A workshop that teaches robotics to schoolchildren needs a small soccer robot in the shape of a penguin. A child steers it from a phone and uses it to push a ball across an indoor pitch into a goal. The figure should be recognised as a penguin from across a room.

Classes follow one another all day, so a robot that runs flat must not sit out a lesson. The workshop already owns bench chargers for 7.4 V packs, which give 8.4 V at 0.5 A, and wants to keep using them. The teacher must be able to stop a robot by hand when the phone fails. Children must not be able to reach the battery without a tool. An opponent must have a fair chance to win the ball. The pitch is smooth, flat and dry.

| Need | Target or limit |
|---|---|
| Yearly volume | 200 |
| Cost to make, tooling spread over the first year | 45 US dollars |
| Width x length x height | at most 150 x 125 x 165 mm |
| Mass, ready to play | at most 400 g |
| Ball | 40 to 43 mm, up to 46 g |
| Share of the ball enclosed, seen from above | at most half its diameter |
| Speed on the level | at least 0.5 m/s |
| Supply | 7.4 V nominal, 4 W on average |
| Running time on a charge | 1.3 h |
| Flat robot back in play | within 3 minutes |
| Battery access | only with a tool |
| Hand stop | cuts all drive power without the phone |
| Reversal at full speed | does not fall over |
| Room temperature | 10 to 35 °C |

The designer's answer:

### What a match asks

The ball is light. The hard case is a tall, light figure that starts, stops and reverses at full power. Mass must sit low and ahead of the driven wheels.

Running time needs 1.3 x 4 = 5.2 Wh, or 0.7 Ah at 7.4 V. The bench charger takes at least 1.4 h to replace that, so a charging socket cannot meet the three minutes. The pack has to be swapped.

### Layout, weighed at the limits

| Choice | Taken | Alternative | Why it loses |
|---|---|---|---|
| Running gear | two 65 mm wheels, the feet sliding in front | four such wheels | two in line take 130 mm of the 125 allowed; two more add 64 g to 350 |
| Motors | upright, cans on top | lying backwards | cans end 53 mm behind the axle, outside a 75 mm round torso; 34 g moves 38 mm back, which costs 3.7 mm of balance |
| Battery | upright, 21.5 mm ahead of the axle | flat above the motors | height grows to 163 mm; balance moves 50 x 21.5 / 350 = 3.1 mm back |
| Shell | filament printing | injection moulding | five tools at an assumed 2,000 dollars are 50 dollars a robot, above the whole cost aim |

The cost aim also points to the common 1:48 plastic gear motor and its push-on wheel.

### Keeping a short robot upright

I estimate the centre of mass at 6.7 mm ahead of the axle and 52 mm high, to be confirmed by weighing. The feet then lift at 9.81 x 6.7 / 52 = 1.3 m/s², so it will rear up in play. A skid 50 mm behind the axle catches it after about 6 degrees.

The skid hangs 5.5 mm above the floor. If it touched, it would take weight off the tyres. The soles end 26 mm ahead of the axle, so the tyres stand 5.5 x 26 / 76 = 1.9 mm proud of the line from heels to skid. That margin covers print error and tread wear.

### A pocket that guides but does not keep

The web between the feet has a 24 mm radius, a little more than the largest ball's 21.5 mm. The toes reach 15 mm past its back, which is 38% of a 40 mm ball. The ball touches 20 to 21.5 mm above the floor, on the upright part of the web, well above the arch beneath it.

### Wheel drive

| Item | Needed | Available |
|---|---|---|
| Force: sole drag 0.3 N, plus 0.41 kg at 1 m/s² | 0.7 N | 2 x 0.02 / 0.0325 = 1.2 N rated |
| Torque per wheel | 0.7 x 0.0325 / 2 = 0.011 N m | 0.02 rated, 0.08 stalled |
| Reduction | – | 3 x 2 x 2 x 4 = 48 |
| Shaft: 2 N at 19 mm overhang | 38 N mm, under 5 MPa | acetal, running in the gearbox's plastic case |
| Motor seat: 2 N at 38 mm | 76 N mm, under 1 MPa | printed PLA |

Sole drag assumes a friction of 0.3 under 0.9 N, the most that the soles carry at steady speed. The 0.41 kg includes the rolling ball.

### Getting the motors in

Each gearbox clamps to an upright seat with two M3 x 30 bolts. The stack of gearbox, seat wall and nut is 18.8 + 2.6 + 4 = 25.4 mm, so a 25 mm bolt would not pass right through the locking nut. The nuts drop into slots from above. The gearbox's peg runs down a groove and stops with the holes in line.

The shaft tips reach 42 mm from the middle, while the torso's bore is only 35.5 mm in radius. The motors can go down only if the torso's sides are slotted to the rim. A separate rear cover closes the upper part of those slots and carries the switch. The open windows left below it admit the screwdriver, and narrower slots pass the wheel hubs.

### Where the shell divides

| Piece | Material | Process | What it asks of the shape |
|---|---|---|---|
| Body | PLA | printed upright on its soles | 2 mm wall; supports under belly and arch and up the battery sleeve |
| Rear cover | PLA | printed on its lower edge | switch opening short enough to bridge |
| Jaw ring | PLA | printed upright on its skirt | supports under deck and beak |
| Dome | PLA | printed rim down | supports inside only |
| Battery door | PLA | printed solid, inner face down | skid points up, without support |
| Battery pad | foam | laser-cut sheet | plain outline |
| Controller board | FR4 | etched, placed, reflowed; sockets soldered after | all parts on top |

PLA prints accurately and is stiff, and 35 °C leaves it room before it softens. The head divides at the mouth, so the seam reads as the beak's opening. Lips and skirt have 0.25 mm of clearance a side.

Shell screws are 3.5 x 10 mm and form their own thread, with two diameters of full thread in 8.5 mm blocks. The door is opened several times a day, so its M3 screw runs in a metal insert.

### Power, board and leads

The pack is 7.4 V, 0.85 Ah, which is 6.3 Wh. It slides up a walled and roofed sleeve that keeps it off the motors. An XT30 plug meets a fixed inlet in the belly.

The board lies in the jaw ring, above the motors. It carries an ESP32-C3 radio module and a DRV8833 dual bridge. Pulse width holds the motors to 6 V, each motor has its own resettable fuse, and a pull-down keeps the bridge asleep at switch-on. The rocker switch breaks the supply.

Four pairs of leads, from inlet, switch and motors, hang in slack loops. A comb grips them and stands them up behind the board, and their plugs enter sockets along its rear edge. No lead crosses a moving joint, and none is tied to the dome.

### Assembly and service

1. Set the door's insert, screw in the inlet and drop in the nuts.
2. Lower the wired motors and bolt them through the side windows.
3. Fit the rear cover with its switch. Press each pair of leads into the comb as its part goes in.
4. Lower the jaw ring past the plugs and screw it at chest and back.
5. Fit the board, its plugs and the dome, then push on the wheels.
6. Slide in the battery, plug it in, hook in the door and drive its one screw.

Two side screws free the dome and open the board.

### Check against the brief

| Target | Verdict |
|---|---|
| 200 a year | met: about 140 g of printing a robot is 2,800 h a year at an assumed 10 g/h, within one printer's reach |
| Cost | not costed; printing and common gear motors and wheels serve it, but parts, 14 h of printing and hand work must be priced before release |
| Size | met: 129 x 111 x 148 mm |
| Mass | estimated at 350 g; to be weighed |
| Ball | fits the pocket; control in turns to be tested |
| Enclosed share | met: 38% at most |
| Speed | met at 6 V: about 188 rpm under sole drag, 0.64 m/s; 0.53 m/s if the motors get only 5 V, a thin margin to be tested with the pack nearly flat |
| 7.4 V, 4 W | voltage met; both motors at rated torque take 2 x 0.37 x 6 = 4.4 W, and the board up to 0.35 x 3.3 = 1.2 W more, so the average is to be tested |
| 1.3 h | needs 83% of the pack's energy; to be tested |
| Back in 3 minutes | one screw and one plug; to be timed |
| All day on the bench chargers | their 8.4 V and 0.5 A suit the pack, but it charges for longer than it plays: to play without a break each robot needs three packs and two chargers, and the model has one pack. The buyer must say who supplies the other packs, how many chargers there are and which plug they have |
| Battery access | met: screwed door |
| Hand stop | met: the switch cuts the supply |
| Reversal | skid and toes catch it; to be tested |
| 10 to 35 °C | PLA stands the room's heat; the warmth of hard-worked motors inside the shell is to be tested, and a hot car could soften it |
| Seen as a penguin across a room | not shown: all prints are one off-white; to be tried, with head and back painted dark if shape alone fails |
| Steered from a phone | radio chosen; its program is outside this design and must be written and tried first |

The weak spots are my own trade-offs. The toes lie on the floor, so the robot will not climb a step forwards. The skid wears, but is renewed with the door. The soles slide all the time and are one print with the body: their wear has to be measured, and if it is quick they need replaceable pads, which the model lacks. Without encoders, the child corrects the course. A stall at part power is left to the firmware to catch. If the program hangs, the motor heats on beside a lithium pack: protection against that is missed. Before release each motor needs a thermal cut-out, not yet in the model, that opens its lead by itself before shell or pack gets too hot. Its opening temperature has to be found by trial, above what a motor reaches in hard play and low enough to spare shell and pack. Its seat and the way of its leads have to be worked out too: gearbox and end cap leave only 8.3 mm of the can's length bare, and the strap and the cable tie cross it there. The cut-out must then be proven in a 35 °C room on a robot stalled at part power with its program halted. The seams are open to dust and spills.

design.py (build123d, millimetres) builds the pieces and their assembly, and ends with product, the parts list, where each made piece names the folder of its shop programs. Its other words: bodies: what moves as one, the first standing still; joins: how the copies of a body hold; joints: a tree, each at 0 in the pose drawn; holds_by: the pair that keeps a setting, or hand, or load; flexible: thin and springy; couples: gears, screws, belts and cables; rolls: how it runs on the floor; cables: drawn only; order: each copy with the way it comes from, and how far; show: about six seconds of the product at work; along: threaded on before the wire is fixed; in_place: wound, tied or threaded where it sits; yearly: how many are made in a year; spec: the ratings, loads, sizes and flows of such a product; drives: what moves each axis; unit: two parts of one bought reducer or screw. Part 1 of 2:

FILE: design.py
"""Penguin soccer robot: a printed shell on two driven wheels. The axle runs along x and the beak points to -y."""

import functools
import math

from build123d import *


# Shell
WALL = 2
FIT = 0.25  # a side, where one print slips into another
EDGE = 0.4  # chamfer along the seams
LEAD_IN = 0.6
BODY_R = 37.5
BODY_BOTTOM = 11
BODY_TOP = 88
BELLY_EDGE = 0.8
BORE_R = BODY_R - WALL
FLOOR = BODY_BOTTOM + WALL
SKIRT_R = BORE_R - FIT
LIP_H = 3
LIP_FROM = 24  # degrees behind the axle, where the rear cover's lip starts
COVER_BOTTOM = 62
COVER_GAP = 0.6  # under the jaw ring
WINDOW_HALF = 10.5  # the side windows, and the rear cover's front edges
WINDOW_BOTTOM = 48
HUB_SLOT = 12
KEY_ANGLE, KEY_W, KEY_H = -64, 3, 5  # clocks the jaw ring

# Feet
FOOT_TOP = 30
FOOT_W = 17  # over the three toes
TOE_X, TOE_Y = 36, -51  # middle of the tip
FOOT_SPLAY = 35
FOOT_L = 38  # from the tip back into the body
FOOT_ROUND = 4.5
FOOT_SINK = 1.8  # the sole cuts the lower round short
TOE_TOP_R, TOE_BOTTOM_R = 8, 5.5
TOE_PITCH, TOE_GROOVE_W, TOE_GROOVE_DEPTH = 5, 1.6, 1.1
POCKET_R, POCKET_ANGLE = 24, 38  # back of the ball pocket, and its flanks from the axle's direction
HEEL_Y, HEEL_ANGLE = -26, 35  # where the soles end and rise to the belly
FOOT_BLEND = 3
ARCH_W, ARCH_H, ARCH_R, ARCH_Y = 29, 7.4, 2, -46

# Head
HEAD_R = 38.5
MOUTH = 102  # seam between jaw ring and dome
HEAD_TOP = 148
FULL_SIDE, FULL_FRONT, FULL_BACK = 4, 1.9, 6  # how late the dome turns in: 2 is an ellipse
CHEEK, CROWN = 3, 2  # how square the face is at the mouth and at the top: 2 is round
CHIN_R = 37.4  # where the jaw ring meets the body
BEAK_ROWS = [(-28, 27.5, 89, 117, 3.5, 4), (-32.5, 25.5, 88.3, 115.5, 3.5, 4.5), (-37, 22.5, 89, 113, 3.5, 5), (-41.5, 18.3, 91, 110, 3.5, 5), (-46, 13.5, 93.5, 107, 3.3, 4),
             (-49.5, 9.5, 95.5, 104.5, 3, 3.2), (-52, 5.5, 97.3, 103, 2.4, 2.6), (-53, 2.2, 99, 101.4, 2, 2)]  # y, half width, bottom, top, squareness below and above
BEAK_BLEND, CHIN_BLEND = 3, 2
EYE_W, EYE_H, EYE_FULL, EYE_PROUD, EYE_ROUND = 14, 19.5, 2.5, 1, 0.8
EYE_Z, EYE_ANGLE, EYE_TILT = 122, 34, 4

# Thread-forming screws for plastics, with blunt ends: 3.5 for the shell, 3 inside; each has two diameters of full thread in its block
SHELL_SCREW_D, SHELL_HEAD_D, SHELL_HEAD_H, SHELL_HEAD_BRIM = 3.5, 7.6, 2.6, 0.3
SHELL_CLEAR, SHELL_PILOT = 3.8, 2.8
INNER_SCREW_D, INNER_HEAD_D, INNER_HEAD_H = 3, 5.6, 2.4
INNER_CLEAR, INNER_PILOT = 3.5, 2.4
SCREW_L, SCREW_TIP, SCREW_LEAD = 10, 0.6, 0.45  # length, chamfer at the end, and pitch as a share of the diameter
SPOT = 0.2  # depth of the flat seat under a head
CHEST_SCREW_Z = 81
HEAD_SCREW_Z = 106.5
COVER_SCREW_Z = 67
TAB_W, TAB_T, TAB_ANGLE = 9, 8.5, 16  # the blocks that these screws bite into
TAB_R = BORE_R - 0.1  # the wall that a screw draws lies on them
SKIRT_BOTTOM = CHEST_SCREW_Z - TAB_W / 2

# Wheel, 65 x 25 for the TT shaft
TYRE_R, TYRE_W = 32.5, 25
AXLE_Z = TYRE_R
TRACK = 104
TREAD_ROWS, TREAD_DEPTH, TREAD_START = 25, 0.7, 2
BLOCK_IN, BLOCK_OUT, BLOCK_L, BLOCK_SLANT, BLOCK_CORNER = 1.1, 6.5, 5.2, 3.2, 0.5
SHOULDER_IN, SHOULDER_OUT, SHOULDER_L = 8.3, 12, 5.9
CROWN_FLAT, CROWN_DROP, SHOULDER_R = 2.5, 1.3, 4.6
RIM_R, RIM_W = 25, 24
BARREL_R, BARREL_WALL, FLANGE_T = 22, 1.3, 1.5
WELL_R, WELL_FACE = 20.8, 6.5  # the step inside the barrel, on which the spokes end
SPOKES, SPOKE_TIP, SPOKE_VALLEY_R, SPOKE_ROUND = 5, 4.4, 10.6, 1.2
STAR_FACE, STAR_T = 10, 4.5  # from the wheel's middle
DISH_R, DISH_DEPTH, CAP_R = 10, 3, 4.5
HUB_D, HUB_GAP, HUB_GRIP = 9, 1.4, 0.04

# TT gear motor: its back lies on z = 0, the shaft is the z axis and the can lies at -x
TT_W, TT_T = 22.5, 18.8
TT_NOSE, TT_SHOULDER, TT_NECK, TT_END = 11.3, -26.3, -37.5, -53
TT_SHAFT, TT_FLAT, TT_OUT = 5.4, 3.7, 9
TT_HOLE, TT_HOLE_X, TT_HOLE_PITCH, TT_LUG_X = 3, -20.5, 17.5, 14.3
TT_PEG_D, TT_PEG_H, TT_PEG_X = 4, 2, -11
TT_WALL, TT_NECK_T, TT_HOOK_X = 1.3, 16.8, -31
TT_SCREW_X, TT_SCREW_Y, TT_SCREW_L, TT_SCREW_SUNK = -23.6, 5.3, 16, 1.5
TT_MID = TT_T / 2
CAN_D, CAN_FLAT, CAN_L, END_CAP_L, SPINDLE_D = 20.2, 15.1, 19.5, 4.5, 2  # size 130 motor
TAG_X, TAG_Y, TAG_H = -48, 5, 1.8  # solder tags
ARMATURE_R, PINION_X = 6.3, -16.2
STRAP_FILM, STRAP_BAND = 0.8, 7  # the clear strap over the motor's end
MODULE, BACKLASH = 0.5, 0.08
GEAR_Z = (1.4, 4.8, 5.4, 6.6, 12.4, 14.3, 14.7, 17.4)  # levels of the gears' faces, from the back
STAGES = [(8, 24), (15, 30), (15, 30), (9, 36)]  # teeth of pinion and wheel, 48 to 1 in all
PIN_X = -MODULE * sum(STAGES[-1]) / 2
GEAR_PIN_D, CORE_D, RUN = 2, 3, 0.1
MOTOR_X = 14.2  # face of each motor seat
SEAT_T, SEAT_W = 8.5, 27
BOLT_D, BOLT_L, BOLT_CLEAR, BOLT_HEAD_D, BOLT_HEAD_H = 3, 30, 3.4, 5.6, 2.4  # M3
NUT_AF, NUT_HEX, NUT_H, NUT_COLLAR = 5.5, 2.4, 4, 5.2  # M3 nut with a nylon insert, ISO 10511
NUT_SLOT_AF, NUT_SLOT_T, NUT_WALL = 5.7, 4.3, 2.6  # each nut drops into a slot, this wall's thickness behind the seat's face
BOLT_Z = AXLE_Z - TT_HOLE_X
SEAT_TOP = AXLE_Z - TT_SHOULDER
MOTOR_NOTCH = 16  # in the jaw ring's skirt

# Battery: it slides up into its sleeve through the belly, and comes out to be charged or swapped
BATTERY_W, BATTERY_T, BATTERY_H = 30, 15, 55
BATTERY_Y, BATTERY_PLAY = -21.5, 0.5
PAD_T, PAD_FITTED, PAD_W, PAD_L, PAD_CORNER = 4, 2.9, 24, 9, 2
BATTERY_Z = BODY_BOTTOM + PAD_FITTED
SLEEVE_W, SLEEVE_TOP = BATTERY_W + 2 * BATTERY_PLAY, BATTERY_Z + BATTERY_H
SLEEVE_FRONT, SLEEVE_REAR = BATTERY_Y - BATTERY_T / 2 - BATTERY_PLAY, BATTERY_Y + BATTERY_T / 2 + BATTERY_PLAY
BAY_W, BAY_REAR, BAY_TOP = 16, 16.5, 30  # room for the battery's plug and two fingers
XT_W, XT_T, XT_KEY, XT_WALL, XT_PITCH, XT_PIN = 10.2, 5.2, 1.5, 0.6, 5, 2  # XT30 connector
XT_MATE, XT_GRIP, XT_CUP_D, XT_CUP_L = 5.5, 7, 2.6, 3.5
INLET_Y, INLET_L, INLET_W, INLET_T, INLET_HOLES = 1, 23.5, 8, 2.5, 17  # the flange of its fixed half

# Battery door, which runs out into the tail
DOOR_T, TONGUE_W, TONGUE_L = BODY_BOTTOM - ARCH_H, 17.5, 2.5
DOOR_SCREW_Y, DOOR_SCREW_L, INSERT_D, INSERT_L = 23, 8, 4, 5.7  # M3 into a heat-set insert
TAIL_W, TAIL_END, TAIL_CORNER = 11, 56.5, 5.5
# The robot rocks back 6 degrees onto the skid, and the tyres stand 1.9 mm proud of the line from heels to skid
SKID_Y, SKID_R, SKID_LIFT = 50, 5, 5.5

# Switch in the rear cover
PANEL_R, PANEL_T, PANEL_Z, PANEL_ANGLE = 36.4, 1.6, 75, 30
ROCKER_L, ROCKER_W, ROCKER_RIM, ROCKER_DEPTH, ROCKER_TILT = 15, 10.5, 1.5, 10.5, 11
ROCKER_CUT_L, ROCKER_CUT_W = 13.5, 8.5  # cut-out of the 15 x 10.5 rocker switch
ROCKER_TAB_W, ROCKER_TAB_L, ROCKER_TABS = 2.8, 6, (0, 5)

# Controller board
BOARD_W, BOARD_L, BOARD_T, BOARD_CORNER = 54, 46, 1.6, 4
BOARD_Y, BOARD_Z = -2, 97
BOARD_HOLES, BOSS_D = (46, 38), 7
HATCH_W, HATCH_L, HATCH_Y = 37, 54, 2  # opening in the jaw ring's deck
XH = dict(pitch=2.5, end=2.45, front=2.35, back=3.4, high=7, drill=1)  # JST XH socket
PH = dict(pitch=2, end=1.95, front=1.7, back=2.8, high=6, drill=0.8)  # JST PH socket
SOCKET_WALL, SOCKET_FLOOR, PLUG_PROUD = 0.7, 2, 2.5
SOCKET_Y = 17.4  # all four stand along the board's rear edge
SOCKETS = {"right": (PH, 2, -15.2), "battery": (XH, 2, -6.7), "panel": (XH, 3, 6), "left": (PH, 2, 15.4)}  # series, pins, x
WIRE_D, WIRE_LOOP = 1.3, 4.2  # 22 AWG, and the radius of its bends
COMB_FRONT, COMB_T, COMB_TOP = 21.4, 5, 86  # grips the four pairs of leads, and stands them up behind the board
COMB_PITCH, COMB_SLOT, COMB_THROAT, COMB_LIP = 3.2, 1.4, 1, 0.6
SLACK_Z = 52  # the leads hang in loops under the comb, so that a motor or the rear cover comes away with them on
TIE_W, TIE_T, TIE_HEAD, TIE_X = 2.5, 1, 4.5, -42  # holds a motor's leads to its can

BASE = (Align.CENTER, Align.CENTER, Align.MIN)
HANG = (Align.CENTER, Align.CENTER, Align.MAX)


def level(z):
    return Plane.XY.offset(z)


def radial(angle, r, z):
    """The plane that faces outward at radius r and height z; the angle runs from +x, and the plane's y points up."""
    c, s = math.cos(math.radians(angle)), math.sin(math.radians(angle))
    return Plane((r * c, r * s, z), x_dir=(-s, c, 0), z_dir=(c, s, 0))


def oval(plane, half, below, above, n_below, n_above):
    """A smooth closed section, half wide to each side and reaching below and above its middle; n is 2 for an ellipse and more for a squarer one."""
    points = []
    for k in range(40):
        u, v = -math.sin(k * math.pi / 20), math.cos(k * math.pi / 20)
        reach, n = (above, n_above) if v > 0 else (below, n_below)
        swell = (abs(u) ** n + abs(v) ** n) ** (-1 / n)
        points.append(plane.from_local_coords((half * swell * u, reach * swell * v)))
    return Face(Wire([Edge.make_spline(points, periodic=True, parameters=list(range(41)))]))


def dome_section(z, inset=0):
    rise = (z - MOUTH) / (HEAD_TOP - inset - MOUTH)
    side, front, back = ((HEAD_R - inset) * math.sqrt(1 - rise ** full) for full in (FULL_SIDE, FULL_FRONT, FULL_BACK))
    return oval(level(z), side, front, back, CHEEK + (CROWN - CHEEK) * rise, 2)


def jaw_section(z, inset=0):
    """The cheeks of the mouth fade into the round of the body."""
    rise = (z - BODY_TOP) / (MOUTH - BODY_TOP)
    r = HEAD_R - (HEAD_R - CHIN_R) * (1 - rise) ** 4 - inset
    return oval(level(z), r, r, r, 2 + (CHEEK - 2) * (0.75 * rise + 0.25 * (1 - (1 - rise) ** 8)), 2)


@functools.cache
def dome_form(inset):
    """The head above the mouth, without beak and eyes, drawn in by inset."""
    return Solid.make_loft([dome_section(MOUTH + (HEAD_TOP - inset - MOUTH) * math.sin(math.radians(a)), inset).outer_wire() for a in range(0, 89, 4)])


@functools.cache
def beak_form():
    return Solid.make_loft([oval(Plane((0, y, (low + high) / 2), x_dir=(1, 0, 0), z_dir=(0, -1, 0)), half, (high - low) / 2, (high - low) / 2, *square).outer_wire()
                            for y, half, low, high, *square in BEAK_ROWS])


def beak_root(head):
    """The edges along which a half of the beak leaves the face."""
    return [e for e in head.edges() if BEAK_ROWS[3][0] < (e @ 0.5).Y < BEAK_ROWS[0][0] and abs((e @ 0.5).Z - MOUTH) > 0.1 and (e @ 0.5).Z > BODY_TOP + 0.1
            and any(abs(v.Z - MOUTH) < 0.01 and abs(v.X) > EYE_W for v in e.vertices())]


@functools.cache
def eye_form():
    """The left eye: an oval pad with a soft rim."""
    gaze = radial(EYE_ANGLE - 90, HEAD_R * 0.65, EYE_Z)
    with BuildPart() as eye:
        extrude(oval(Plane(gaze.location * Rot(0, 0, EYE_TILT)), EYE_W / 2, EYE_H / 2, EYE_H / 2, EYE_FULL, EYE_FULL), amount=HEAD_R / 2, dir=gaze.z_dir)
        add(dome_form(-EYE_PROUD), mode=Mode.INTERSECT)
        fillet(eye.faces().sort_by(Axis(gaze.origin, gaze.z_dir))[-1].edges(), EYE_ROUND)
    return eye.part


def toe_plane():
    """At the middle of the left foot's tip, on the floor: x along the foot, y up."""
    s, c = math.sin(math.radians(FOOT_SPLAY)), math.cos(math.radians(FOOT_SPLAY))
    return Plane((TOE_X, TOE_Y, 0), x_dir=(s, -c, 0), z_dir=(-c, -s, 0))


@functools.cache
def feet_form():
    """Both feet and the web between them, whose front is the ball pocket."""
    toe = toe_plane()
    inner, outer, heel = (toe.from_local_coords(p) for p in ((0, 0, FOOT_W / 2), (0, 0, -FOOT_W / 2), (-FOOT_L, 0, -FOOT_W / 2)))
    inner, outer, heel = ((p.X, p.Y) for p in (inner, outer, heel))
    other = lambda p: (-p[0], p[1])
    with BuildPart() as feet:
        with BuildSketch(level(-FOOT_SINK)):
            with BuildLine():
                FilletPolyline(other(inner), (0, inner[1] + inner[0] * math.tan(math.radians(POCKET_ANGLE))), inner, radius=POCKET_R)
                Polyline(inner, outer, heel, other(heel), other(outer), other(inner))
            make_face()
        extrude(amount=FOOT_TOP + FOOT_SINK)
        tips = lambda z: [e for e in feet.edges().filter_by(GeomType.LINE) if abs(abs(e.center().X) - TOE_X) < 0.1 and abs(e.center().Z - z) < 0.1]
        fillet(tips(FOOT_TOP), TOE_TOP_R)
        fillet(tips(-FOOT_SINK), TOE_BOTTOM_R)
        upright = lambda f: abs(f.normal_at().Z) < 0.01 and abs(abs(f.center().X) - TOE_X) > 0.1 and f.center().Y < heel[1] - 1
        flanks = [e for f in feet.faces().filter_by(upright) for e in f.edges()]
        fillet([e for e in flanks if flanks.count(e) == 1 and e.center().Y < heel[1] - 1], FOOT_ROUND)
        split(bisect_by=Plane.XY)
        for y, width in ((ARCH_Y, ARCH_W), (SLEEVE_FRONT - LEAD_IN, SLEEVE_W), (0, SLEEVE_W)):  # the arch widens toward the heels to pass the battery
            with BuildSketch(Plane.XZ.offset(-y)):
                RectangleRounded(width, 2 * ARCH_H, ARCH_R)
        loft(ruled=True, mode=Mode.SUBTRACT)
        with BuildSketch(Plane.YZ):  # the heels rise to the belly
            Polygon((HEEL_Y, 0), (0, 0), (0, -HEEL_Y * math.tan(math.radians(HEEL_ANGLE))), align=None)
        extrude(amount=BODY_R, both=True, mode=Mode.SUBTRACT)
    return feet.part


@functools.cache
def toe_grooves():
    """Two V-grooves down the tip of each foot, running out in its top."""
    toe, cuts = toe_plane(), []
    for offset in (-TOE_PITCH / 2, TOE_PITCH / 2):
        plane = toe.offset(offset)
        with BuildPart() as groove:
            with BuildLine(plane) as way:
                FilletPolyline((-TOE_BOTTOM_R - 2, -FOOT_SINK), (0, -FOOT_SINK), (0, FOOT_TOP - 0.8), (-2.5 * TOE_TOP_R, FOOT_TOP + 2), radius=(TOE_BOTTOM_R + TOE_TOP_R) / 2)
            with BuildSketch(Plane(plane.from_local_coords((-TOE_BOTTOM_R - 2, -FOOT_SINK)), x_dir=plane.z_dir, z_dir=plane.x_dir)):
                Polygon((-0.25, -TOE_GROOVE_DEPTH), (0.25, -TOE_GROOVE_DEPTH), (TOE_GROOVE_W, TOE_GROOVE_DEPTH), (-TOE_GROOVE_W, TOE_GROOVE_DEPTH), align=None)
            sweep(path=way.wire())
        cuts += [groove.part, groove.part.mirror(Plane.YZ)]
    return cuts


# Where each screw of the shell bears: chest, back, foot of the rear cover, and the two sides of the head
SEATS = {"chest": radial(-90, BODY_R - SPOT, CHEST_SCREW_Z), "back": radial(90, BODY_R - SPOT, CHEST_SCREW_Z), "cover": radial(90, BODY_R - SPOT, COVER_SCREW_Z),
         "right": radial(180, HEAD_R - SPOT, HEAD_SCREW_Z), "left": radial(0, HEAD_R - SPOT, HEAD_SCREW_Z)}
SWITCH_SEAT = Plane(radial(90 - PANEL_ANGLE, PANEL_R, PANEL_Z).location * Rot(0, 0, 90))  # the rocker stands upright, on at the top
BOARD_SCREWS = [(sx * BOARD_HOLES[0] / 2, BOARD_Y + sy * BOARD_HOLES[1] / 2) for sx in (-1, 1) for sy in (-1, 1)]
INLET_SCREWS = [(side * INLET_HOLES / 2, INLET_Y) for side in (-1, 1)]
COMB_SLOTS = {name: (k - (len(SOCKETS) - 1) / 2) * COMB_PITCH for k, name in enumerate(SOCKETS)}
BOLTS = [(side, y) for side in (-1, 1) for y in (-TT_HOLE_PITCH / 2, TT_HOLE_PITCH / 2)]


def axle(side, x):
    """The plane across the axle at x from the middle, facing outward on that side; its own x points down."""
    return Plane((side * x, 0, AXLE_Z), x_dir=(0, 0, -1), z_dir=(side, 0, 0))


def bolt_plane(side, y, x):
    return Plane((side * x, y, BOLT_Z), x_dir=(0, 0, 1), z_dir=(side, 0, 0))


# ---- Printed pieces ----

def make_body():
    with BuildPart() as body:
        with BuildSketch(level(BODY_BOTTOM)):
            Circle(BODY_R)
        extrude(amount=BODY_TOP - BODY_BOTTOM)
        chamfer(body.edges().group_by(Axis.Z)[-1], EDGE)
        chamfer(body.edges().group_by(Axis.Z)[0], BELLY_EDGE)
        add(feet_form())
        fillet([e for e in body.edges() if abs(math.hypot((e @ 0.5).X, (e @ 0.5).Y) - BODY_R) < 0.01 and BODY_BOTTOM + 2 * BELLY_EDGE < (e @ 0.5).Z < FOOT_TOP + 1], FOOT_BLEND)
        add(toe_grooves(), mode=Mode.SUBTRACT)
        with BuildSketch(level(FLOOR)):
            Circle(BORE_R)
        extrude(amount=BODY_TOP, mode=Mode.SUBTRACT)
        with Locations((0, 0, BODY_TOP - LEAD_IN)):
            Cone(BORE_R, BORE_R + LEAD_IN, LEAD_IN, align=BASE, mode=Mode.SUBTRACT)
        # step for the rear cover, side windows for the motor bolts, slots for the hubs
        with BuildSketch(Plane.YZ):
            with Locations((-WINDOW_HALF, COVER_BOTTOM)):
                Rectangle(2 * BODY_R, BODY_TOP, align=(Align.MIN, Align.MIN))
            with Locations((0, WINDOW_BOTTOM)):
                RectangleRounded(2 * WINDOW_HALF, BODY_TOP, 1, align=(Align.CENTER, Align.MIN))
            SlotCenterPoint((0, WINDOW_BOTTOM), (0, AXLE_Z), HUB_SLOT)
            with Locations(*[(y, BOLT_Z) for _, y in BOLTS[:2]]):
                Circle(BOLT_HEAD_D / 2 + 0.6)
        extrude(amount=BODY_R + 1, both=True, mode=Mode.SUBTRACT)
        # lip and screw block for the rear cover
        with BuildSketch(Plane.XZ.rotated((0, 0, LIP_FROM))):
            Polygon((BORE_R + 1, COVER_BOTTOM - 5), (BORE_R + 1, COVER_BOTTOM), (SKIRT_R, COVER_BOTTOM), (SKIRT_R, COVER_BOTTOM + LIP_H - LEAD_IN), (SKIRT_R - LEAD_IN, COVER_BOTTOM + LIP_H),
                    (SKIRT_R - WALL, COVER_BOTTOM + LIP_H), (SKIRT_R - WALL, COVER_BOTTOM - 1.5), align=None)
        revolve(axis=Axis.Z, revolution_arc=180 - 2 * LIP_FROM)
        with BuildSketch(Plane.YZ.rotated((0, 0, -TAB_ANGLE / 2))):
            top = COVER_SCREW_Z + TAB_W / 2
            Polygon((BORE_R + 1, COVER_BOTTOM - TAB_T - 2), (BORE_R + 1, COVER_BOTTOM - 1), (TAB_R, COVER_BOTTOM - 1), (TAB_R, top - LEAD_IN), (TAB_R - LEAD_IN, top), (TAB_R - TAB_T, top), (TAB_R - TAB_T, COVER_BOTTOM), align=None)
        revolve(axis=Axis.Z, revolution_arc=TAB_ANGLE)
        with BuildSketch(Plane.XZ.rotated((0, 0, KEY_ANGLE))):  # key for the jaw ring
            top = SKIRT_BOTTOM + KEY_H
            Polygon((BORE_R + 1, SKIRT_BOTTOM - KEY_H), (BORE_R + 1, top), (BORE_R - 1, top), (BORE_R - WALL, top - 1), (BORE_R - WALL, SKIRT_BOTTOM - 1), align=None)
        extrude(amount=KEY_W / 2, both=True)
        with BuildSketch(Plane.YZ):  # comb for the leads, on a corbel in front of the screw block
            root, shelf, rear, top = BORE_R + FIT, COVER_BOTTOM - 1, COMB_FRONT + COMB_T, COVER_SCREW_Z + TAB_W / 2
            Polygon((root, shelf - WALL - root + COMB_FRONT), (root, shelf), (rear + WALL, shelf), (rear + WALL, top), (rear, top + WALL), (rear, COMB_TOP),
                    (COMB_FRONT, COMB_TOP), (COMB_FRONT, shelf - WALL), align=None)
        extrude(amount=((len(SOCKETS) + 1) * COMB_PITCH - COMB_SLOT) / 2, both=True)
        with BuildSketch(level(SLACK_Z)):
            with Locations(*[(x, COMB_FRONT + COMB_LIP + COMB_SLOT) for x in COMB_SLOTS.values()]):
                SlotOverall(2 * COMB_SLOT, COMB_SLOT, rotation=90)
                Rectangle(COMB_THROAT, COMB_T, align=(Align.CENTER, Align.MAX))
        extrude(amount=COMB_TOP - SLACK_Z, mode=Mode.SUBTRACT)
        # motor seats, and the battery's sleeve, whose walls and roof screen it from the motors
        with BuildSketch(level(FLOOR)):
            with Locations(*[(side * (MOTOR_X - SEAT_T / 2), 0) for side in (-1, 1)]):
                Rectangle(SEAT_T, SEAT_W)
            with Locations((0, (SEAT_W - WALL) / 2), (0, (WALL - SEAT_W) / 2)):
                Rectangle(2 * MOTOR_X - SEAT_T, WALL)
        extrude(amount=SEAT_TOP - FLOOR)
        with BuildSketch(level(FLOOR)):
            with Locations((0, SLEEVE_REAR + WALL - 0.3)):
                Rectangle(SLEEVE_W + 2 * WALL, BODY_R, align=(Align.CENTER, Align.MAX))
            with Locations((0, SLEEVE_FRONT)):  # two ribs stand at its front
                Rectangle(SLEEVE_W, BATTERY_T, align=(Align.CENTER, Align.MAX), mode=Mode.SUBTRACT)
                with GridLocations(TONGUE_W + 2 * FIT + WALL, 0, 2, 1):
                    Rectangle(WALL, BATTERY_T, align=(Align.CENTER, Align.MAX))
            Circle(BORE_R + WALL / 2, mode=Mode.INTERSECT)
        extrude(amount=SLEEVE_TOP + WALL - FLOOR)
        with BuildSketch(Plane.YZ):  # it opens downward, into the recess for the door
            Polygon((SLEEVE_FRONT - LEAD_IN, 0), (0, 0), (0, BODY_BOTTOM), (SLEEVE_REAR + LEAD_IN, BODY_BOTTOM), (SLEEVE_REAR, BODY_BOTTOM + LEAD_IN), (SLEEVE_REAR, SLEEVE_TOP),
                    (SLEEVE_FRONT, SLEEVE_TOP), (SLEEVE_FRONT, ARCH_H + LEAD_IN), (SLEEVE_FRONT - LEAD_IN, ARCH_H), align=None)
        extrude(amount=SLEEVE_W / 2, both=True, mode=Mode.SUBTRACT)
        with Locations((0, SLEEVE_FRONT, BODY_BOTTOM - WALL)):  # ledge for the door's tongue
            Box(TONGUE_W + 2 * FIT, 2 * (TONGUE_L + 2 * FIT), 2 * WALL, align=BASE, mode=Mode.SUBTRACT)
        # bay for the battery's plug, whose fixed half is screwed up under the two seats, and boss for the door's insert
        with BuildSketch(level(BODY_BOTTOM)):
            with Locations((0, BAY_REAR)):
                RectangleRounded(BAY_W, BAY_REAR - BATTERY_Y, WALL, align=(Align.CENTER, Align.MAX))
            with Locations((0, INLET_Y)):
                Rectangle(INLET_L + 2 * FIT, INLET_W + 2 * FIT)
        extrude(amount=BAY_TOP - BODY_BOTTOM, mode=Mode.SUBTRACT)
        with Locations(*[Location((x, y, BAY_TOP), (180, 0, 0)) for x, y in INLET_SCREWS]):
            CounterSinkHole(INNER_PILOT / 2, INNER_CLEAR / 2, SCREW_L, 90)
        with Locations((0, DOOR_SCREW_Y, BODY_BOTTOM)):
            Cylinder(INSERT_D / 2 + WALL + FIT, DOOR_SCREW_L + WALL, align=BASE)
            Cylinder(INSERT_D / 2, DOOR_SCREW_L, align=BASE, mode=Mode.SUBTRACT)
        for side in (-1, 1):  # each motor's peg slides down a groove, whose end stops it with the bolt holes in line
            with BuildSketch(axle(side, MOTOR_X)):
                SlotCenterPoint((AXLE_Z - SEAT_TOP, 0), (TT_PEG_X - FIT, 0), TT_PEG_D + 2 * FIT)
            extrude(amount=-TT_PEG_H - FIT, mode=Mode.SUBTRACT)
        chamfer([e for e in body.edges().filter_by(GeomType.LINE) if abs(e.center().Z - SEAT_TOP) < 0.01 and abs(e.center().Y) < SEAT_W / 2 - WALL
                 and MOTOR_X - TT_PEG_H - 2 * FIT < abs(e.center().X) < MOTOR_X + FIT], LEAD_IN)
        for side, y in BOLTS:  # a wall at either face and the V of its slot hold each nut in line with its bolt
            with Locations(bolt_plane(side, y, MOTOR_X)):
                Cylinder(BOLT_CLEAR / 2, SEAT_T, align=HANG, mode=Mode.SUBTRACT)
            with BuildSketch(bolt_plane(side, y, MOTOR_X - NUT_WALL)):
                RegularPolygon(NUT_SLOT_AF / 2, 6, major_radius=False)
                Rectangle(SEAT_TOP - BOLT_Z, NUT_SLOT_AF, align=(Align.MIN, Align.CENTER))
            extrude(amount=-NUT_SLOT_T, mode=Mode.SUBTRACT)
            with BuildSketch(level(SEAT_TOP - EDGE)):
                with Locations((side * (MOTOR_X - NUT_WALL - NUT_SLOT_T / 2), y)):
                    Rectangle(NUT_SLOT_T, NUT_SLOT_AF)
            extrude(amount=EDGE, taper=-45, mode=Mode.SUBTRACT)
        with Locations(SEATS["chest"]):
            Cylinder(SHELL_HEAD_D / 2 + SPOT, 1, align=BASE, mode=Mode.SUBTRACT)
            Cylinder(SHELL_CLEAR / 2, WALL + 1, align=HANG, mode=Mode.SUBTRACT)
        with Locations(SEATS["cover"]):
            Cylinder(SHELL_PILOT / 2, SCREW_L + 1, align=HANG, mode=Mode.SUBTRACT)
    return body.part


def make_rear_cover():
    with BuildPart() as cover:
        with BuildSketch(level(COVER_BOTTOM)):
            Circle(BODY_R)
            Circle(BORE_R, mode=Mode.SUBTRACT)
            with Locations((0, FIT - WINDOW_HALF)):
                Rectangle(3 * BODY_R, BODY_R, align=(Align.CENTER, Align.MAX), mode=Mode.SUBTRACT)
        extrude(amount=BODY_TOP - COVER_GAP - COVER_BOTTOM)
        chamfer([e for e in cover.edges().filter_by(GeomType.CIRCLE) if e.radius > BORE_R + 1 or e.center().Z > PANEL_Z], EDGE)
        with BuildSketch(SWITCH_SEAT.offset(-PANEL_T)):  # flat panel for the switch
            RectangleRounded(ROCKER_L + 3, ROCKER_W + 3.5, 2)
        extrude(amount=PANEL_T - 0.3)
        with BuildSketch(SWITCH_SEAT):
            RectangleRounded(ROCKER_L + 1, ROCKER_W + 1.5, 1.5)
        extrude(amount=WALL, mode=Mode.SUBTRACT)
        with Locations(SWITCH_SEAT):
            Box(ROCKER_CUT_L + 0.2, ROCKER_CUT_W, 3 * WALL, mode=Mode.SUBTRACT)
        with Locations(SEATS["back"], SEATS["cover"]):
            Cylinder(SHELL_HEAD_D / 2 + SPOT, 1, align=BASE, mode=Mode.SUBTRACT)
            Cylinder(SHELL_CLEAR / 2, WALL + 1, align=HANG, mode=Mode.SUBTRACT)
    return cover.part


def make_jaw_ring():
    deck, lip_in = BODY_TOP + WALL, 2 * WALL + FIT
    with BuildPart() as ring:
        loft([jaw_section(z) for z in range(BODY_TOP, MOUTH + 1)])
        add(beak_form().split(level(MOUTH), keep=Keep.BOTTOM))
        fillet(beak_root(ring), CHIN_BLEND)
        loft([dome_section(z, WALL + FIT + lead) for z, lead in ((MOUTH, 0), (MOUTH + LIP_H - LEAD_IN, 0), (MOUTH + LIP_H, LEAD_IN))], ruled=True)  # lip for the dome
        loft([jaw_section(deck, WALL), jaw_section(MOUTH - 3 * WALL, WALL), jaw_section(MOUTH - WALL, lip_in), dome_section(MOUTH + LIP_H + 1, lip_in)], ruled=True, mode=Mode.SUBTRACT)
        # skirt that enters the body, with the blocks for the chest and back screws
        with BuildSketch(Plane.XZ):
            Polygon((SKIRT_R - WALL, SKIRT_BOTTOM), (SKIRT_R - LEAD_IN, SKIRT_BOTTOM), (SKIRT_R, SKIRT_BOTTOM + LEAD_IN), (SKIRT_R, BODY_TOP), (SKIRT_R - WALL, BODY_TOP), align=None)
        revolve(axis=Axis.Z)
        with BuildSketch(level(SKIRT_BOTTOM + LEAD_IN)):
            Rectangle(TAB_W, 2 * BODY_R)
            Circle(TAB_R, mode=Mode.INTERSECT)
        extrude(amount=BODY_TOP - SKIRT_BOTTOM - LEAD_IN)
        with Locations((0, 0, SKIRT_BOTTOM)):
            Box(TAB_W, 2 * SKIRT_R - WALL, LEAD_IN, align=BASE)
            Box(TAB_W + 1, 2 * (TAB_R - TAB_T), BODY_TOP - SKIRT_BOTTOM, align=BASE, mode=Mode.SUBTRACT)
        with Locations(radial(90 - PANEL_ANGLE, PANEL_R, BODY_TOP - LIP_H)):  # notch over the switch
            Box(ROCKER_W + 7.5, BODY_TOP - SKIRT_BOTTOM, 3 * WALL, align=(Align.CENTER, Align.MAX, Align.MAX), mode=Mode.SUBTRACT)
        with Locations((0, 0, BODY_TOP - LIP_H)):  # notches over the motors' straps and ties
            Box(2 * BODY_R, MOTOR_NOTCH, BODY_TOP - SKIRT_BOTTOM, align=HANG, mode=Mode.SUBTRACT)
        with Locations(radial(KEY_ANGLE, BORE_R, SKIRT_BOTTOM)):
            Box(KEY_W + 2 * FIT, 2 * (KEY_H + 2 * FIT), 3 * WALL, mode=Mode.SUBTRACT)
        # hatch for the leads, bosses for the board, posts for the head screws
        with BuildSketch(level(BODY_TOP)):
            with Locations((0, HATCH_Y)):
                RectangleRounded(HATCH_W, HATCH_L, 4)
        extrude(amount=WALL, mode=Mode.SUBTRACT)
        with Locations(*[(x, y, deck) for x, y in BOARD_SCREWS]):
            Cylinder(BOSS_D / 2, BOARD_Z - deck, align=BASE)
        with Locations(*[(x, y, BOARD_Z) for x, y in BOARD_SCREWS]):
            CounterSinkHole(INNER_PILOT / 2, INNER_CLEAR / 2, SCREW_L, 90)
        reach, top = HEAD_R - WALL - (BORE_R - TAB_R), HEAD_SCREW_Z + TAB_W / 2
        with BuildSketch(Plane.XZ.rotated((0, 0, -TAB_ANGLE / 2))):
            Polygon((reach - TAB_T, deck), (reach, deck), (reach, top - LEAD_IN), (reach - LEAD_IN, top), (reach - TAB_T, top), align=None)
        post = revolve(axis=Axis.Z, revolution_arc=TAB_ANGLE, mode=Mode.PRIVATE)
        add([post, post.mirror(Plane.YZ)])
        with Locations(*[SEATS[name] for name in ("chest", "back", "right", "left")]):
            Cylinder(SHELL_PILOT / 2, SCREW_L + 1, align=HANG, mode=Mode.SUBTRACT)
    return ring.part


def make_dome():
    with BuildPart() as dome:
        add(dome_form(0))
        add(beak_form().split(level(MOUTH), keep=Keep.TOP))
        fillet(beak_root(dome), BEAK_BLEND)
        add([eye_form(), eye_form().mirror(Plane.YZ)])
        add(dome_form(WALL), mode=Mode.SUBTRACT)
        with Locations(SEATS["right"], SEATS["left"]):
            Cylinder(SHELL_HEAD_D / 2 + SPOT, 1, align=BASE, mode=Mode.SUBTRACT)
            Cylinder(SHELL_CLEAR / 2, WALL + 1, align=HANG, mode=Mode.SUBTRACT)
    return dome.part


def make_battery_door():
    half, underside = SLEEVE_W / 2 - FIT, BODY_BOTTOM - DOOR_T
    with BuildPart() as door:
        with BuildSketch(level(underside)) as plan:
            Polygon((0, SLEEVE_FRONT + FIT), (half, SLEEVE_FRONT + FIT), (half, BAY_REAR + WALL), (TAIL_W / 2, TAIL_END), (0, TAIL_END), align=None)
            fillet([v for v in plan.vertices() if v.X > 0 and v.Y > BAY_REAR], TAIL_CORNER)
            mirror(about=Plane.YZ)
        extrude(amount=DOOR_T)
        chamfer(door.edges().group_by(Axis.Z)[0], LEAD_IN)
        chamfer(door.edges().group_by(Axis.Z)[-1], EDGE)
        with BuildSketch(Plane.YZ):  # the tongue hooks over a ledge in the web between the feet
            tip, low = SLEEVE_FRONT - TONGUE_L, BODY_BOTTOM - WALL
            Polygon((tip + LEAD_IN, low), (BATTERY_Y, low), (BATTERY_Y, BODY_BOTTOM), (tip, BODY_BOTTOM), (tip, low + LEAD_IN), align=None)
        extrude(amount=TONGUE_W / 2, both=True)
        with Locations((0, SKID_Y, SKID_LIFT + SKID_R)):
            Sphere(SKID_R, arc_size2=0, align=HANG)
        with Locations(Location((0, DOOR_SCREW_Y, underside), (180, 0, 0))):
            CounterBoreHole(BOLT_CLEAR / 2, BOLT_HEAD_D / 2 + FIT, DOOR_T - WALL)
    return door.part


# ---- Cut and etched pieces ----

def make_battery_pad():  # drawn free: the door squeezes it to PAD_FITTED
    with BuildPart() as pad:
        with BuildSketch():
            RectangleRounded(PAD_W, PAD_L, PAD_CORNER)
        extrude(amount=PAD_T)
    return pad.part


def socket_pins(name):
    series, count, x = SOCKETS[name]
    return [x + (k - (count - 1) / 2) * series["pitch"] for k in range(count)]


def make_controller_board():
    with BuildPart() as board:
        with BuildSketch():
            RectangleRounded(BOARD_W, BOARD_L, BOARD_CORNER)
            with GridLocations(*BOARD_HOLES, 2, 2):
                Circle(INNER_CLEAR / 2, mode=Mode.SUBTRACT)
            for name, (series, _, _) in SOCKETS.items():
                with Locations(*[(x, SOCKET_Y - BOARD_Y) for x in socket_pins(name)]):
                    Circle(series["drill"] / 2, mode=Mode.SUBTRACT)
        extrude(amount=BOARD_T)
    return board.part


# ---- Bought wheel: z runs outward along the axle from the middle of the tread ----

def tyre_section(proud):
    """The carcass, or with proud the envelope of the tread."""
    crown, side = TYRE_R - TREAD_DEPTH + proud, TYRE_W / 2 + proud
    with BuildSketch(Plane.XZ) as section:
        Polygon((RIM_R, -side), (crown - CROWN_DROP, -side), (crown, -CROWN_FLAT), (crown, CROWN_FLAT), (crown - CROWN_DROP, side), (RIM_R, side), align=None)
        fillet(section.vertices().group_by(Axis.X)[1], SHOULDER_R + proud)
    return section.sketch


def make_tyre():
    face = Plane((RIM_R + 3, 0, 0), x_dir=(0, 1, 0), z_dir=(1, 0, 0))
    with BuildPart() as row:
        with BuildSketch(face) as blocks:
            Polygon((-BLOCK_L / 2, BLOCK_IN), (BLOCK_L / 2, BLOCK_IN), (BLOCK_SLANT + BLOCK_L / 2, BLOCK_OUT), (BLOCK_SLANT - BLOCK_L / 2, BLOCK_OUT), align=None)
            fillet(blocks.vertices(), BLOCK_CORNER)
            with Locations((BLOCK_SLANT, SHOULDER_IN)):
                Rectangle(SHOULDER_L, SHOULDER_OUT - SHOULDER_IN, align=(Align.CENTER, Align.MIN))
            mirror(about=Plane.XZ)
        extrude(amount=TYRE_R - RIM_R, dir=face.z_dir)
        envelope = revolve(tyre_section(TREAD_DEPTH), axis=Axis.Z, mode=Mode.PRIVATE)
        add(envelope.rotate(Axis.Z, 180), mode=Mode.INTERSECT)
    with BuildPart() as tyre:
        revolve(tyre_section(0), axis=Axis.Z)
        chamfer([e for e in tyre.edges().filter_by(GeomType.CIRCLE) if abs(e.radius - RIM_R) < 0.01], (TYRE_W - RIM_W) / 2 + 0.3)
        with BuildSketch(Plane.XZ):
            with Locations((TYRE_R - TREAD_DEPTH, 0)):
                Rectangle(TREAD_DEPTH, 0.5)  # the mould's seam round the crown
            with Locations((BARREL_R + BARREL_WALL, 0)):
                Rectangle(3, RIM_W - 2 * FLANGE_T, align=(Align.MIN, Align.CENTER))  # beads between the rim's flanges
        revolve(axis=Axis.Z)
        with BuildSketch(Plane.XZ):  # hollow between the beads
            with Locations((BARREL_R, 0)):
                RectangleRounded(2 * (TYRE_R - 3.5 - BARREL_R), RIM_W - 2 * FLANGE_T - 4, 3)
        revolve(axis=Axis.Z, mode=Mode.SUBTRACT)
        with PolarLocations(0, TREAD_ROWS, TREAD_START):
            add(row.part)
    return tyre.part


def shaft_section(tight=0):
    """The TT shaft: 5.4 round, 3.7 over its two flats."""
    with BuildSketch() as section:
        Circle((TT_SHAFT - tight) / 2)
        Rectangle(TT_FLAT - tight, TT_SHAFT, mode=Mode.INTERSECT)
    return section.sketch


def make_rim():
    face, seat, hub_end = RIM_W / 2, BARREL_R + BARREL_WALL, MOTOR_X + TT_T + HUB_GAP - TRACK / 2
    with BuildPart() as rim:
        with BuildSketch(Plane.XZ) as barrel:
            Polygon((WELL_R, 0), (seat, 0), (seat, face - FLANGE_T), (RIM_R, face - FLANGE_T), (RIM_R, face), (seat, face), (seat - 0.3, face - 1), (BARREL_R, face - 1.3),
                    (BARREL_R, WELL_FACE), (WELL_R, WELL_FACE - 0.3), align=None)
            fillet(barrel.vertices().group_by(Axis.Y)[-1], 0.5)
            mirror(about=Plane.XZ)
        revolve(axis=Axis.Z)
        with BuildPart() as star:
            with BuildSketch(level(STAR_FACE)) as outline:
                corners = [Vector(x, y).rotate(Axis.Z, 180 + k * 360 / SPOKES + turn) for k in range(SPOKES)
                           for x, y, turn in ((BARREL_R + 0.5, -SPOKE_TIP / 2, 0), (BARREL_R + 0.5, SPOKE_TIP / 2, 0), (SPOKE_VALLEY_R, 0, 180 / SPOKES))]
                Polygon(*corners, align=None)
                fillet([v for v in outline.vertices() if math.hypot(v.X, v.Y) < SPOKE_VALLEY_R + 1], 3)
            extrude(amount=-STAR_T)
            fillet(star.edges().group_by(Axis.Z)[-1], SPOKE_ROUND)
            with BuildSketch(Plane.XZ):  # the dish with its cap, and the fall of the spokes toward the barrel
                floor = STAR_FACE - DISH_DEPTH
                Polygon((0, face), (0, STAR_FACE - 1.2), (CAP_R - 0.5, STAR_FACE - 1.2), (CAP_R, STAR_FACE - 1.7), (CAP_R, floor), (DISH_R - 2.2, floor), (DISH_R - 0.5, STAR_FACE - 0.4), (DISH_R + 0.5, STAR_FACE - 0.1),
                        (BARREL_R - 2, STAR_FACE - 0.6), (seat, STAR_FACE - 3.5), (seat, face), align=None)
            revolve(axis=Axis.Z, mode=Mode.SUBTRACT)
            with Locations((0, 0, floor)), PolarLocations(CAP_R + 1.8, SPOKES):
                Sphere(1.1)  # mock wheel nuts
        with Locations((0, 0, hub_end)):  # hub and its ribs
            Cylinder(HUB_D / 2, STAR_FACE - STAR_T - hub_end, align=BASE)
        with BuildSketch(level(STAR_FACE - STAR_T)):
            with PolarLocations((HUB_D / 2 + BARREL_R) / 2, SPOKES, 180):
                Rectangle(BARREL_R - HUB_D / 2 + 1, BARREL_WALL)
        extrude(amount=-STAR_T)
        extrude(level(hub_end) * shaft_section(HUB_GRIP), amount=TT_OUT - HUB_GAP, mode=Mode.SUBTRACT)
        with Locations((0, 0, hub_end)):
            Cone(TT_SHAFT / 2 + LEAD_IN, TT_FLAT / 2 - 0.2, TT_SHAFT / 2 + LEAD_IN - TT_FLAT / 2 + 0.2, align=BASE, mode=Mode.SUBTRACT)
    return rim.part


# ---- Bought TT gear motor ----

def can_section(grow=0, flat=None):
    with BuildSketch() as section:
        Circle(CAN_D / 2 + grow)
        Rectangle(CAN_D + 4, flat or CAN_FLAT + 2 * grow, mode=Mode.INTERSECT)
    return section.sketch


def across_motor(x):
    """The plane across the motor's spindle at x, facing the gears."""
    return Plane((x, 0, TT_MID), x_dir=(0, 1, 0), z_dir=(1, 0, 0))


@functools.cache
def gearbox_case():
    with BuildPart() as case:
        with BuildSketch() as plan:
            with Locations((TT_NOSE, 0)):
                Rectangle(TT_NOSE - TT_SHOULDER, TT_W, align=(Align.MAX, Align.CENTER))
            fillet(plan.vertices().group_by(Axis.X)[-1], 5)
        extrude(amount=TT_T)
        chamfer(case.edges().group_by(Axis.Z)[0] + case.edges().group_by(Axis.Z)[-1], EDGE)
        extrude(across_motor(TT_SHOULDER) * can_section(1, TT_NECK_T), amount=TT_NECK - TT_SHOULDER)
        with Locations((TT_HOOK_X, 0, TT_MID)):
            Box(2, 4, TT_T)  # hooks for the strap
        extrude(across_motor(TT_SHOULDER) * can_section(), amount=TT_END, mode=Mode.SUBTRACT)
        with Locations((TT_LUG_X - 0.6, 0, TT_MID)):
            Box(6.6, 5.4, 3)
        with Locations((0, 0, TT_T)):
            Cylinder(4.5, 0.8, align=BASE)
        with Locations((TT_PEG_X, 0, 0)):
            Cylinder(TT_PEG_D / 2, TT_PEG_H, align=HANG)
        with BuildSketch(level(TT_WALL)):  # room for the gears
            with Locations((TT_NOSE - TT_WALL, 0)):
                RectangleRounded(TT_NOSE - TT_WALL - TT_HOLE_X - 2.2, TT_W - 2 * TT_WALL, 3.7, align=(Align.MAX, Align.CENTER))
            with Locations((PIN_X, 0)):
                Rectangle(20, 8.4)
        extrude(amount=TT_T - 2 * TT_WALL, mode=Mode.SUBTRACT)
        with Locations(across_motor(TT_SHOULDER)):
            Cylinder(3, 6, align=BASE, mode=Mode.SUBTRACT)
        with Locations((0, 0, TT_MID)):
            Cylinder((TT_SHAFT + RUN) / 2, TT_T, align=BASE, mode=Mode.SUBTRACT)
            Cylinder((CORE_D + RUN) / 2, TT_MID - 0.4, align=HANG, mode=Mode.SUBTRACT)
        with Locations((PIN_X, 0, TT_MID)):
            Cylinder(GEAR_PIN_D / 2, TT_T - 0.8, mode=Mode.SUBTRACT)
        with Locations((TT_HOLE_X, -TT_HOLE_PITCH / 2), (TT_HOLE_X, TT_HOLE_PITCH / 2), (TT_LUG_X, 0)):
            Cylinder(TT_HOLE / 2 + 0.05, TT_T, align=BASE, mode=Mode.SUBTRACT)
        with Locations((TT_SCREW_X, -TT_SCREW_Y), (TT_SCREW_X, TT_SCREW_Y)):
            Cylinder(1, TT_T, align=BASE, mode=Mode.SUBTRACT)
            Cylinder(1.9, TT_SCREW_SUNK, align=BASE, mode=Mode.SUBTRACT)
    return case.part


def make_gearbox_back():
    return gearbox_case().split(level(TT_MID), keep=Keep.BOTTOM)


def make_gearbox_front():
    return gearbox_case().split(level(TT_MID), keep=Keep.TOP)


def make_gearbox_screw():
    with BuildPart() as screw:
        Cylinder(1.7, 1.3, align=BASE)
        fillet(screw.edges().group_by(Axis.Z)[-1], 0.6)
        Cylinder(1, TT_SCREW_L, align=HANG)
        with Locations((0, 0, 1.3)), PolarLocations(0, 2, angular_range=180):
            Box(2, 0.4, 1.6, mode=Mode.SUBTRACT)
    return screw.part


def make_gear_pin():
    with BuildPart() as pin:
        Cylinder(GEAR_PIN_D / 2, TT_T - 0.8)
    return pin.part


def gear_section(teeth, start=0):
    """Involute teeth of 20 degrees, the first at the angle start; pinions are shifted out and wheels in."""
    shift, angle = (0.3 if teeth < 17 else -0.3), math.radians(20)
    pitch_r = MODULE * teeth / 2
    base_r, tip_r, root_r = pitch_r * math.cos(angle), pitch_r + MODULE * (0.9 + shift), pitch_r - MODULE * (1.25 - shift)
    involute = lambda a: math.tan(a) - a
    half = lambda r: math.degrees((math.pi / 2 + 2 * shift * math.tan(angle) - BACKLASH / MODULE) / teeth + involute(angle) - involute(math.acos(min(base_r / r, 1))))
    edges = []
    for k in range(teeth):
        at = lambda r, way, step=0: Vector(r, 0).rotate(Axis.Z, start + (k + step) * 360 / teeth + way * half(r))
        flank = (root_r, (pitch_r + tip_r) / 2 - MODULE / 4, tip_r)
        edges += [Edge.make_three_point_arc(*(at(r, -1) for r in flank)), Edge.make_line(at(tip_r, -1), at(tip_r, 1)),
                  Edge.make_three_point_arc(*(at(r, 1) for r in flank[::-1])), Edge.make_line(at(root_r, 1), at(root_r, -1, 1))]
    return Face(Wire(edges))


def make_crown_gear():
    """First on the pin: the motor's pinion runs on its face."""
    teeth, pitch_r = STAGES[0][1], MODULE * STAGES[0][1] / 2
    with BuildPart() as gear:
        extrude(level(GEAR_Z[0]) * gear_section(STAGES[1][0], 180), amount=GEAR_Z[2] - GEAR_Z[0])
        with Locations((0, 0, GEAR_Z[2])):
            Cylinder(pitch_r + 0.7, GEAR_Z[3] - GEAR_Z[2], align=BASE)
        with BuildSketch(*[radial(k * 360 / teeth, pitch_r - 0.5, GEAR_Z[3]) for k in range(teeth)]):
            Trapezoid(0.8, 1, 73, align=(Align.CENTER, Align.MIN))
        extrude(amount=1.1)
        Cylinder((GEAR_PIN_D + RUN) / 2, TT_T, align=BASE, mode=Mode.SUBTRACT)
    return gear.part


def make_second_gear():
    """Turns freely on the core of the output shaft."""
    with BuildPart() as gear:
        extrude(level(GEAR_Z[0]) * gear_section(STAGES[1][1]), amount=GEAR_Z[1] - GEAR_Z[0])
        extrude(level(GEAR_Z[1]) * gear_section(STAGES[2][0]), amount=GEAR_Z[6] - RUN - GEAR_Z[1])
        Cylinder((CORE_D + RUN) / 2, TT_T, align=BASE, mode=Mode.SUBTRACT)
    return gear.part


def make_third_gear():
    """Second on the pin: its pinion drives the output gear."""
    with BuildPart() as gear:
        extrude(level(GEAR_Z[4]) * gear_section(STAGES[2][1]), amount=GEAR_Z[5] - GEAR_Z[4])
        extrude(level(GEAR_Z[5]) * gear_section(STAGES[3][0], 180), amount=GEAR_Z[7] - GEAR_Z[5])
        with Locations((0, 0, GEAR_Z[4])):
            Cylinder(GEAR_PIN_D, GEAR_Z[4] - GEAR_Z[3] - RUN, align=HANG)
        Cylinder((GEAR_PIN_D + RUN) / 2, TT_T, align=BASE, mode=Mode.SUBTRACT)
    return gear.part


def make_output_shaft():
    with BuildPart() as shaft:
        extrude(level(GEAR_Z[6]) * gear_section(STAGES[3][1]), amount=GEAR_Z[7] - GEAR_Z[6])
        with Locations((0, 0, GEAR_Z[7])):
            Cylinder(CORE_D / 2, GEAR_Z[7] - 0.6, align=HANG)
            Cylinder(TT_SHAFT / 2, TT_T + 1 - GEAR_Z[7], align=BASE)
        extrude(level(TT_T) * shaft_section(), amount=TT_OUT)
        with Locations((0, 0, TT_T + TT_OUT)):
            Hole(0.9, 7)
    return shaft.part


def make_motor_can():
    """The steel can with its front bush and two magnets."""
    with BuildPart() as can:
        extrude(across_motor(TT_SHOULDER) * can_section(), amount=-CAN_L)
        extrude(across_motor(TT_SHOULDER - 0.6) * can_section(-0.6), amount=-CAN_L, mode=Mode.SUBTRACT)
        with BuildSketch(across_motor(TT_SHOULDER - 3)):
            add(can_section(-0.3))
            Circle(ARMATURE_R + 0.4, mode=Mode.SUBTRACT)
            Rectangle(8, CAN_D, mode=Mode.SUBTRACT)
        extrude(amount=-13)
        with Locations(across_motor(TT_SHOULDER)):
            Cylinder(3, 1.6, align=BASE)
            Cylinder((SPINDLE_D + RUN / 2) / 2, 4, mode=Mode.SUBTRACT)
    return can.part


def make_motor_end_cap():
    """Holds the rear bush, the brushes and the two solder tags."""
    start = TT_SHOULDER - CAN_L
    with BuildPart() as cap:
        extrude(across_motor(start) * can_section(), amount=-END_CAP_L)
        with Locations(across_motor(start - END_CAP_L)):
            Cylinder(4.5, start - END_CAP_L - TT_END - STRAP_FILM, align=HANG)
        with Locations(across_motor(start)):
            Cylinder(5, END_CAP_L - 1, align=HANG, mode=Mode.SUBTRACT)
            Cylinder((SPINDLE_D + RUN / 2) / 2, END_CAP_L + 1.4, align=HANG, mode=Mode.SUBTRACT)
        with Locations(*[(TAG_X, side * TAG_Y, TT_MID - CAN_FLAT / 2) for side in (-1, 1)]):
            Box(0.4, 2, TAG_H, align=HANG)
    return cap.part

def make_motor_rotor():
    """Three wound poles and the commutator on the spindle."""
    with BuildPart() as rotor:
        with BuildSketch(across_motor(TT_SHOULDER - 5)):
            Circle(ARMATURE_R)
            with PolarLocations(ARMATURE_R, 3):
                Rectangle(5, 1.6, mode=Mode.SUBTRACT)
        extrude(amount=-9)
        with Locations(across_motor(TT_SHOULDER - 2.5)):
            Cylinder(ARMATURE_R - 2, 14, align=HANG)
        with Locations(across_motor(TT_SHOULDER - CAN_L + 3)):
            Cylinder(2, END_CAP_L + 1.8, align=HANG)
        with Locations(across_motor(PINION_X)):
            Cylinder(SPINDLE_D / 2, PINION_X - TT_SHOULDER + CAN_L + END_CAP_L + 1.2, align=HANG)
    return rotor.part


def make_motor_pinion():
    with BuildPart() as pinion:
        extrude(across_motor(PINION_X) * gear_section(STAGES[0][0], 180 / STAGES[0][0]), amount=-4)
        with Locations(across_motor(PINION_X)):
            Cylinder(SPINDLE_D / 2, 4, align=HANG, mode=Mode.SUBTRACT)
    return pinion.part


def make_motor_strap():
    with BuildPart() as strap:
        with BuildSketch(Plane.XZ) as loop:
            with Locations((TT_END, TT_MID)):
                Rectangle(TT_HOOK_X + 3 - TT_END, TT_NECK_T + 2 * STRAP_FILM, align=(Align.MIN, Align.CENTER))
            fillet(loop.vertices().group_by(Axis.X)[0], 2.5 + STRAP_FILM)
            with Locations((TT_END + STRAP_FILM, TT_MID)):
                RectangleRounded(-TT_END, TT_NECK_T, 2.5, align=(Align.MIN, Align.CENTER), mode=Mode.SUBTRACT)
        extrude(amount=STRAP_BAND / 2, both=True)
        with Locations((TT_HOOK_X, 0, TT_MID)):
            Box(2, 4.2, 2 * TT_T, mode=Mode.SUBTRACT)
    return strap.part


def make_motor_capacitor():
    """A ceramic disc across the solder tags."""
    tip = TT_MID - CAN_FLAT / 2 - TAG_H
    with BuildPart() as capacitor:
        with Locations((TAG_X, 0, tip - 1.4)):
            Cylinder(2.5, 2.2)
        fillet(capacitor.edges().filter_by(GeomType.CIRCLE), 0.9)
        with Locations((TAG_X, 0, tip)):
            Box(0.4, 2 * TAG_Y + 1, 0.5, align=HANG)
    return capacitor.part


def make_cable_tie():
    """Drawn tight round can, strap and both leads, with its tail cut off."""
    flat, over = CAN_FLAT / 2, TT_NECK_T / 2 + STRAP_FILM
    corner = math.sqrt((CAN_D / 2) ** 2 - flat ** 2)
    with BuildPart() as tie:
        with BuildSketch(across_motor(TIE_X)):
            with BuildLine():
                Polyline((corner, -flat), (TAG_Y + WIRE_D / 2, -flat - WIRE_D), (STRAP_BAND / 2, -over), (0, -over))
                Polyline((corner, flat), (STRAP_BAND / 2, over), (0, over))
                ThreePointArc((corner, -flat), (CAN_D / 2, 0), (corner, flat))
                mirror(about=Plane.YZ)
            held = make_face()
            offset(amount=TIE_T)
            add(held, mode=Mode.SUBTRACT)
        extrude(amount=TIE_W / 2, both=True)
        with Locations((TIE_X, CAN_D / 2 + TIE_T / 2, TT_MID)):
            Box(TIE_HEAD, TIE_HEAD - TIE_T, TIE_HEAD, align=(Align.CENTER, Align.MIN, Align.CENTER))
    return tie.part


# ---- Bought electrics ----

def make_battery():
    with BuildPart() as pack:
        with BuildSketch():
            RectangleRounded(BATTERY_W, BATTERY_T, 2)
        extrude(amount=BATTERY_H)
        chamfer(pack.edges().group_by(Axis.Z)[0] + pack.edges().group_by(Axis.Z)[-1], EDGE)
    return pack.part


def make_switch_housing():
    with BuildPart() as housing:
        Box(ROCKER_L, ROCKER_W, ROCKER_RIM, align=BASE)
        fillet(housing.edges().filter_by(Axis.Z), 1)
        chamfer(housing.faces().sort_by(Axis.Z)[-1].edges(), 0.5)
        Box(ROCKER_CUT_L - 0.3, ROCKER_CUT_W - 0.3, ROCKER_DEPTH, align=HANG)
        with BuildSketch(Plane.XZ):  # snap wedges at both ends
            end = ROCKER_CUT_L / 2 - 0.2
            Polygon((end, -0.8), (end + 0.75, -2.4), (end, -ROCKER_DEPTH * 0.65), align=None)
            mirror(about=Plane.YZ)
        extrude(amount=ROCKER_CUT_W * 0.22, both=True)
        with Locations((0, 0, -4)):  # well for the rocker
            Box(ROCKER_CUT_L - 2.3, ROCKER_CUT_W - 1.7, ROCKER_L, align=BASE, mode=Mode.SUBTRACT)
        with Locations(Location((0, 0, ROCKER_RIM / 2), (90, 0, 0))):
            Cylinder(0.65, ROCKER_CUT_W - 0.8, mode=Mode.SUBTRACT)
        with Locations(*[(x, 0, -ROCKER_DEPTH) for x in ROCKER_TABS]):
            Box(0.8, ROCKER_TAB_W, ROCKER_TAB_L, align=HANG)
    return housing.part


def make_switch_rocker():
    r, slope, top = ROCKER_CUT_L / 2 - 1.3, math.tan(math.radians(ROCKER_TILT)), ROCKER_RIM / 2 + 0.3
    with BuildPart() as rocker:
        with BuildSketch(Plane(Location((0, 0, ROCKER_RIM / 2), (0, -ROCKER_TILT, 0)) * Plane.XZ.location)):
            Circle(r)
            Polygon((0, top), (-r, top + r * slope), (-r, -2), (r, -2), (r, top + r * slope), align=None, mode=Mode.INTERSECT)
        extrude(amount=ROCKER_CUT_W / 2 - 1, both=True)
        with Locations(Location((0, 0, ROCKER_RIM / 2), (90, 0, 0))):
            Cylinder(0.6, ROCKER_CUT_W - 0.9)
    return rocker.part


def xt30_section(inset=0):
    """Two cut corners at the minus pole key the XT30."""
    with BuildSketch() as section:
        Rectangle(XT_W - 2 * inset, XT_T - 2 * inset)
        chamfer(section.vertices().group_by(Axis.X)[-1], XT_KEY - inset / 2)
    return section.sketch


def make_battery_inlet():
    """The fixed half of the XT30, with its two pins: the flange bears at z = 0, and the mouth looks down."""
    with BuildPart() as inlet:
        with BuildSketch():
            SlotOverall(INLET_L, INLET_W)
            with GridLocations(INLET_HOLES, 0, 2, 1):
                Circle(INNER_CLEAR / 2, mode=Mode.SUBTRACT)
        extrude(amount=-INLET_T)
        extrude(xt30_section(), amount=XT_GRIP)
        extrude(level(-INLET_T) * xt30_section(XT_WALL), amount=XT_MATE, mode=Mode.SUBTRACT)
        with Locations((0, 0, XT_MATE - INLET_T)), GridLocations(XT_PITCH, 0, 2, 1):
            Cylinder(XT_PIN / 2, XT_MATE - LEAD_IN, align=HANG)
        with Locations((0, 0, XT_GRIP)), GridLocations(XT_PITCH, 0, 2, 1):
            Cylinder(XT_CUP_D / 2, XT_CUP_L, align=BASE)
    return inlet.part


def make_pack_plug():
    """The half of the XT30 on the battery's lead, with its shoulder at z = 0."""
    with BuildPart() as plug:
        extrude(xt30_section(XT_WALL), amount=XT_MATE - FIT)
        chamfer(plug.edges().group_by(Axis.Z)[-1], FIT)
        extrude(xt30_section(), amount=-XT_GRIP)
        with GridLocations(XT_PITCH, 0, 2, 1):
            Cylinder(XT_PIN / 2, XT_MATE, align=BASE, mode=Mode.SUBTRACT)
        with Locations((0, 0, -XT_GRIP)), GridLocations(XT_PITCH, 0, 2, 1):
            Cylinder(XT_CUP_D / 2, XT_CUP_L, align=HANG)
    return plug.part


def make_door_insert():
    with BuildPart() as insert:
        Cylinder(INSERT_D / 2, INSERT_L, align=HANG)
        Hole(BOLT_D / 2)
    return insert.part


def make_motor_nut():
    with BuildPart() as nut:
        with BuildSketch():
            RegularPolygon(NUT_AF / 2, 6, major_radius=False)
        extrude(amount=NUT_HEX)
        Cylinder(NUT_COLLAR / 2, NUT_H, align=BASE)
        chamfer(nut.edges().group_by(Axis.Z)[-1], EDGE)
        Hole(BOLT_D / 2)
    return nut.part
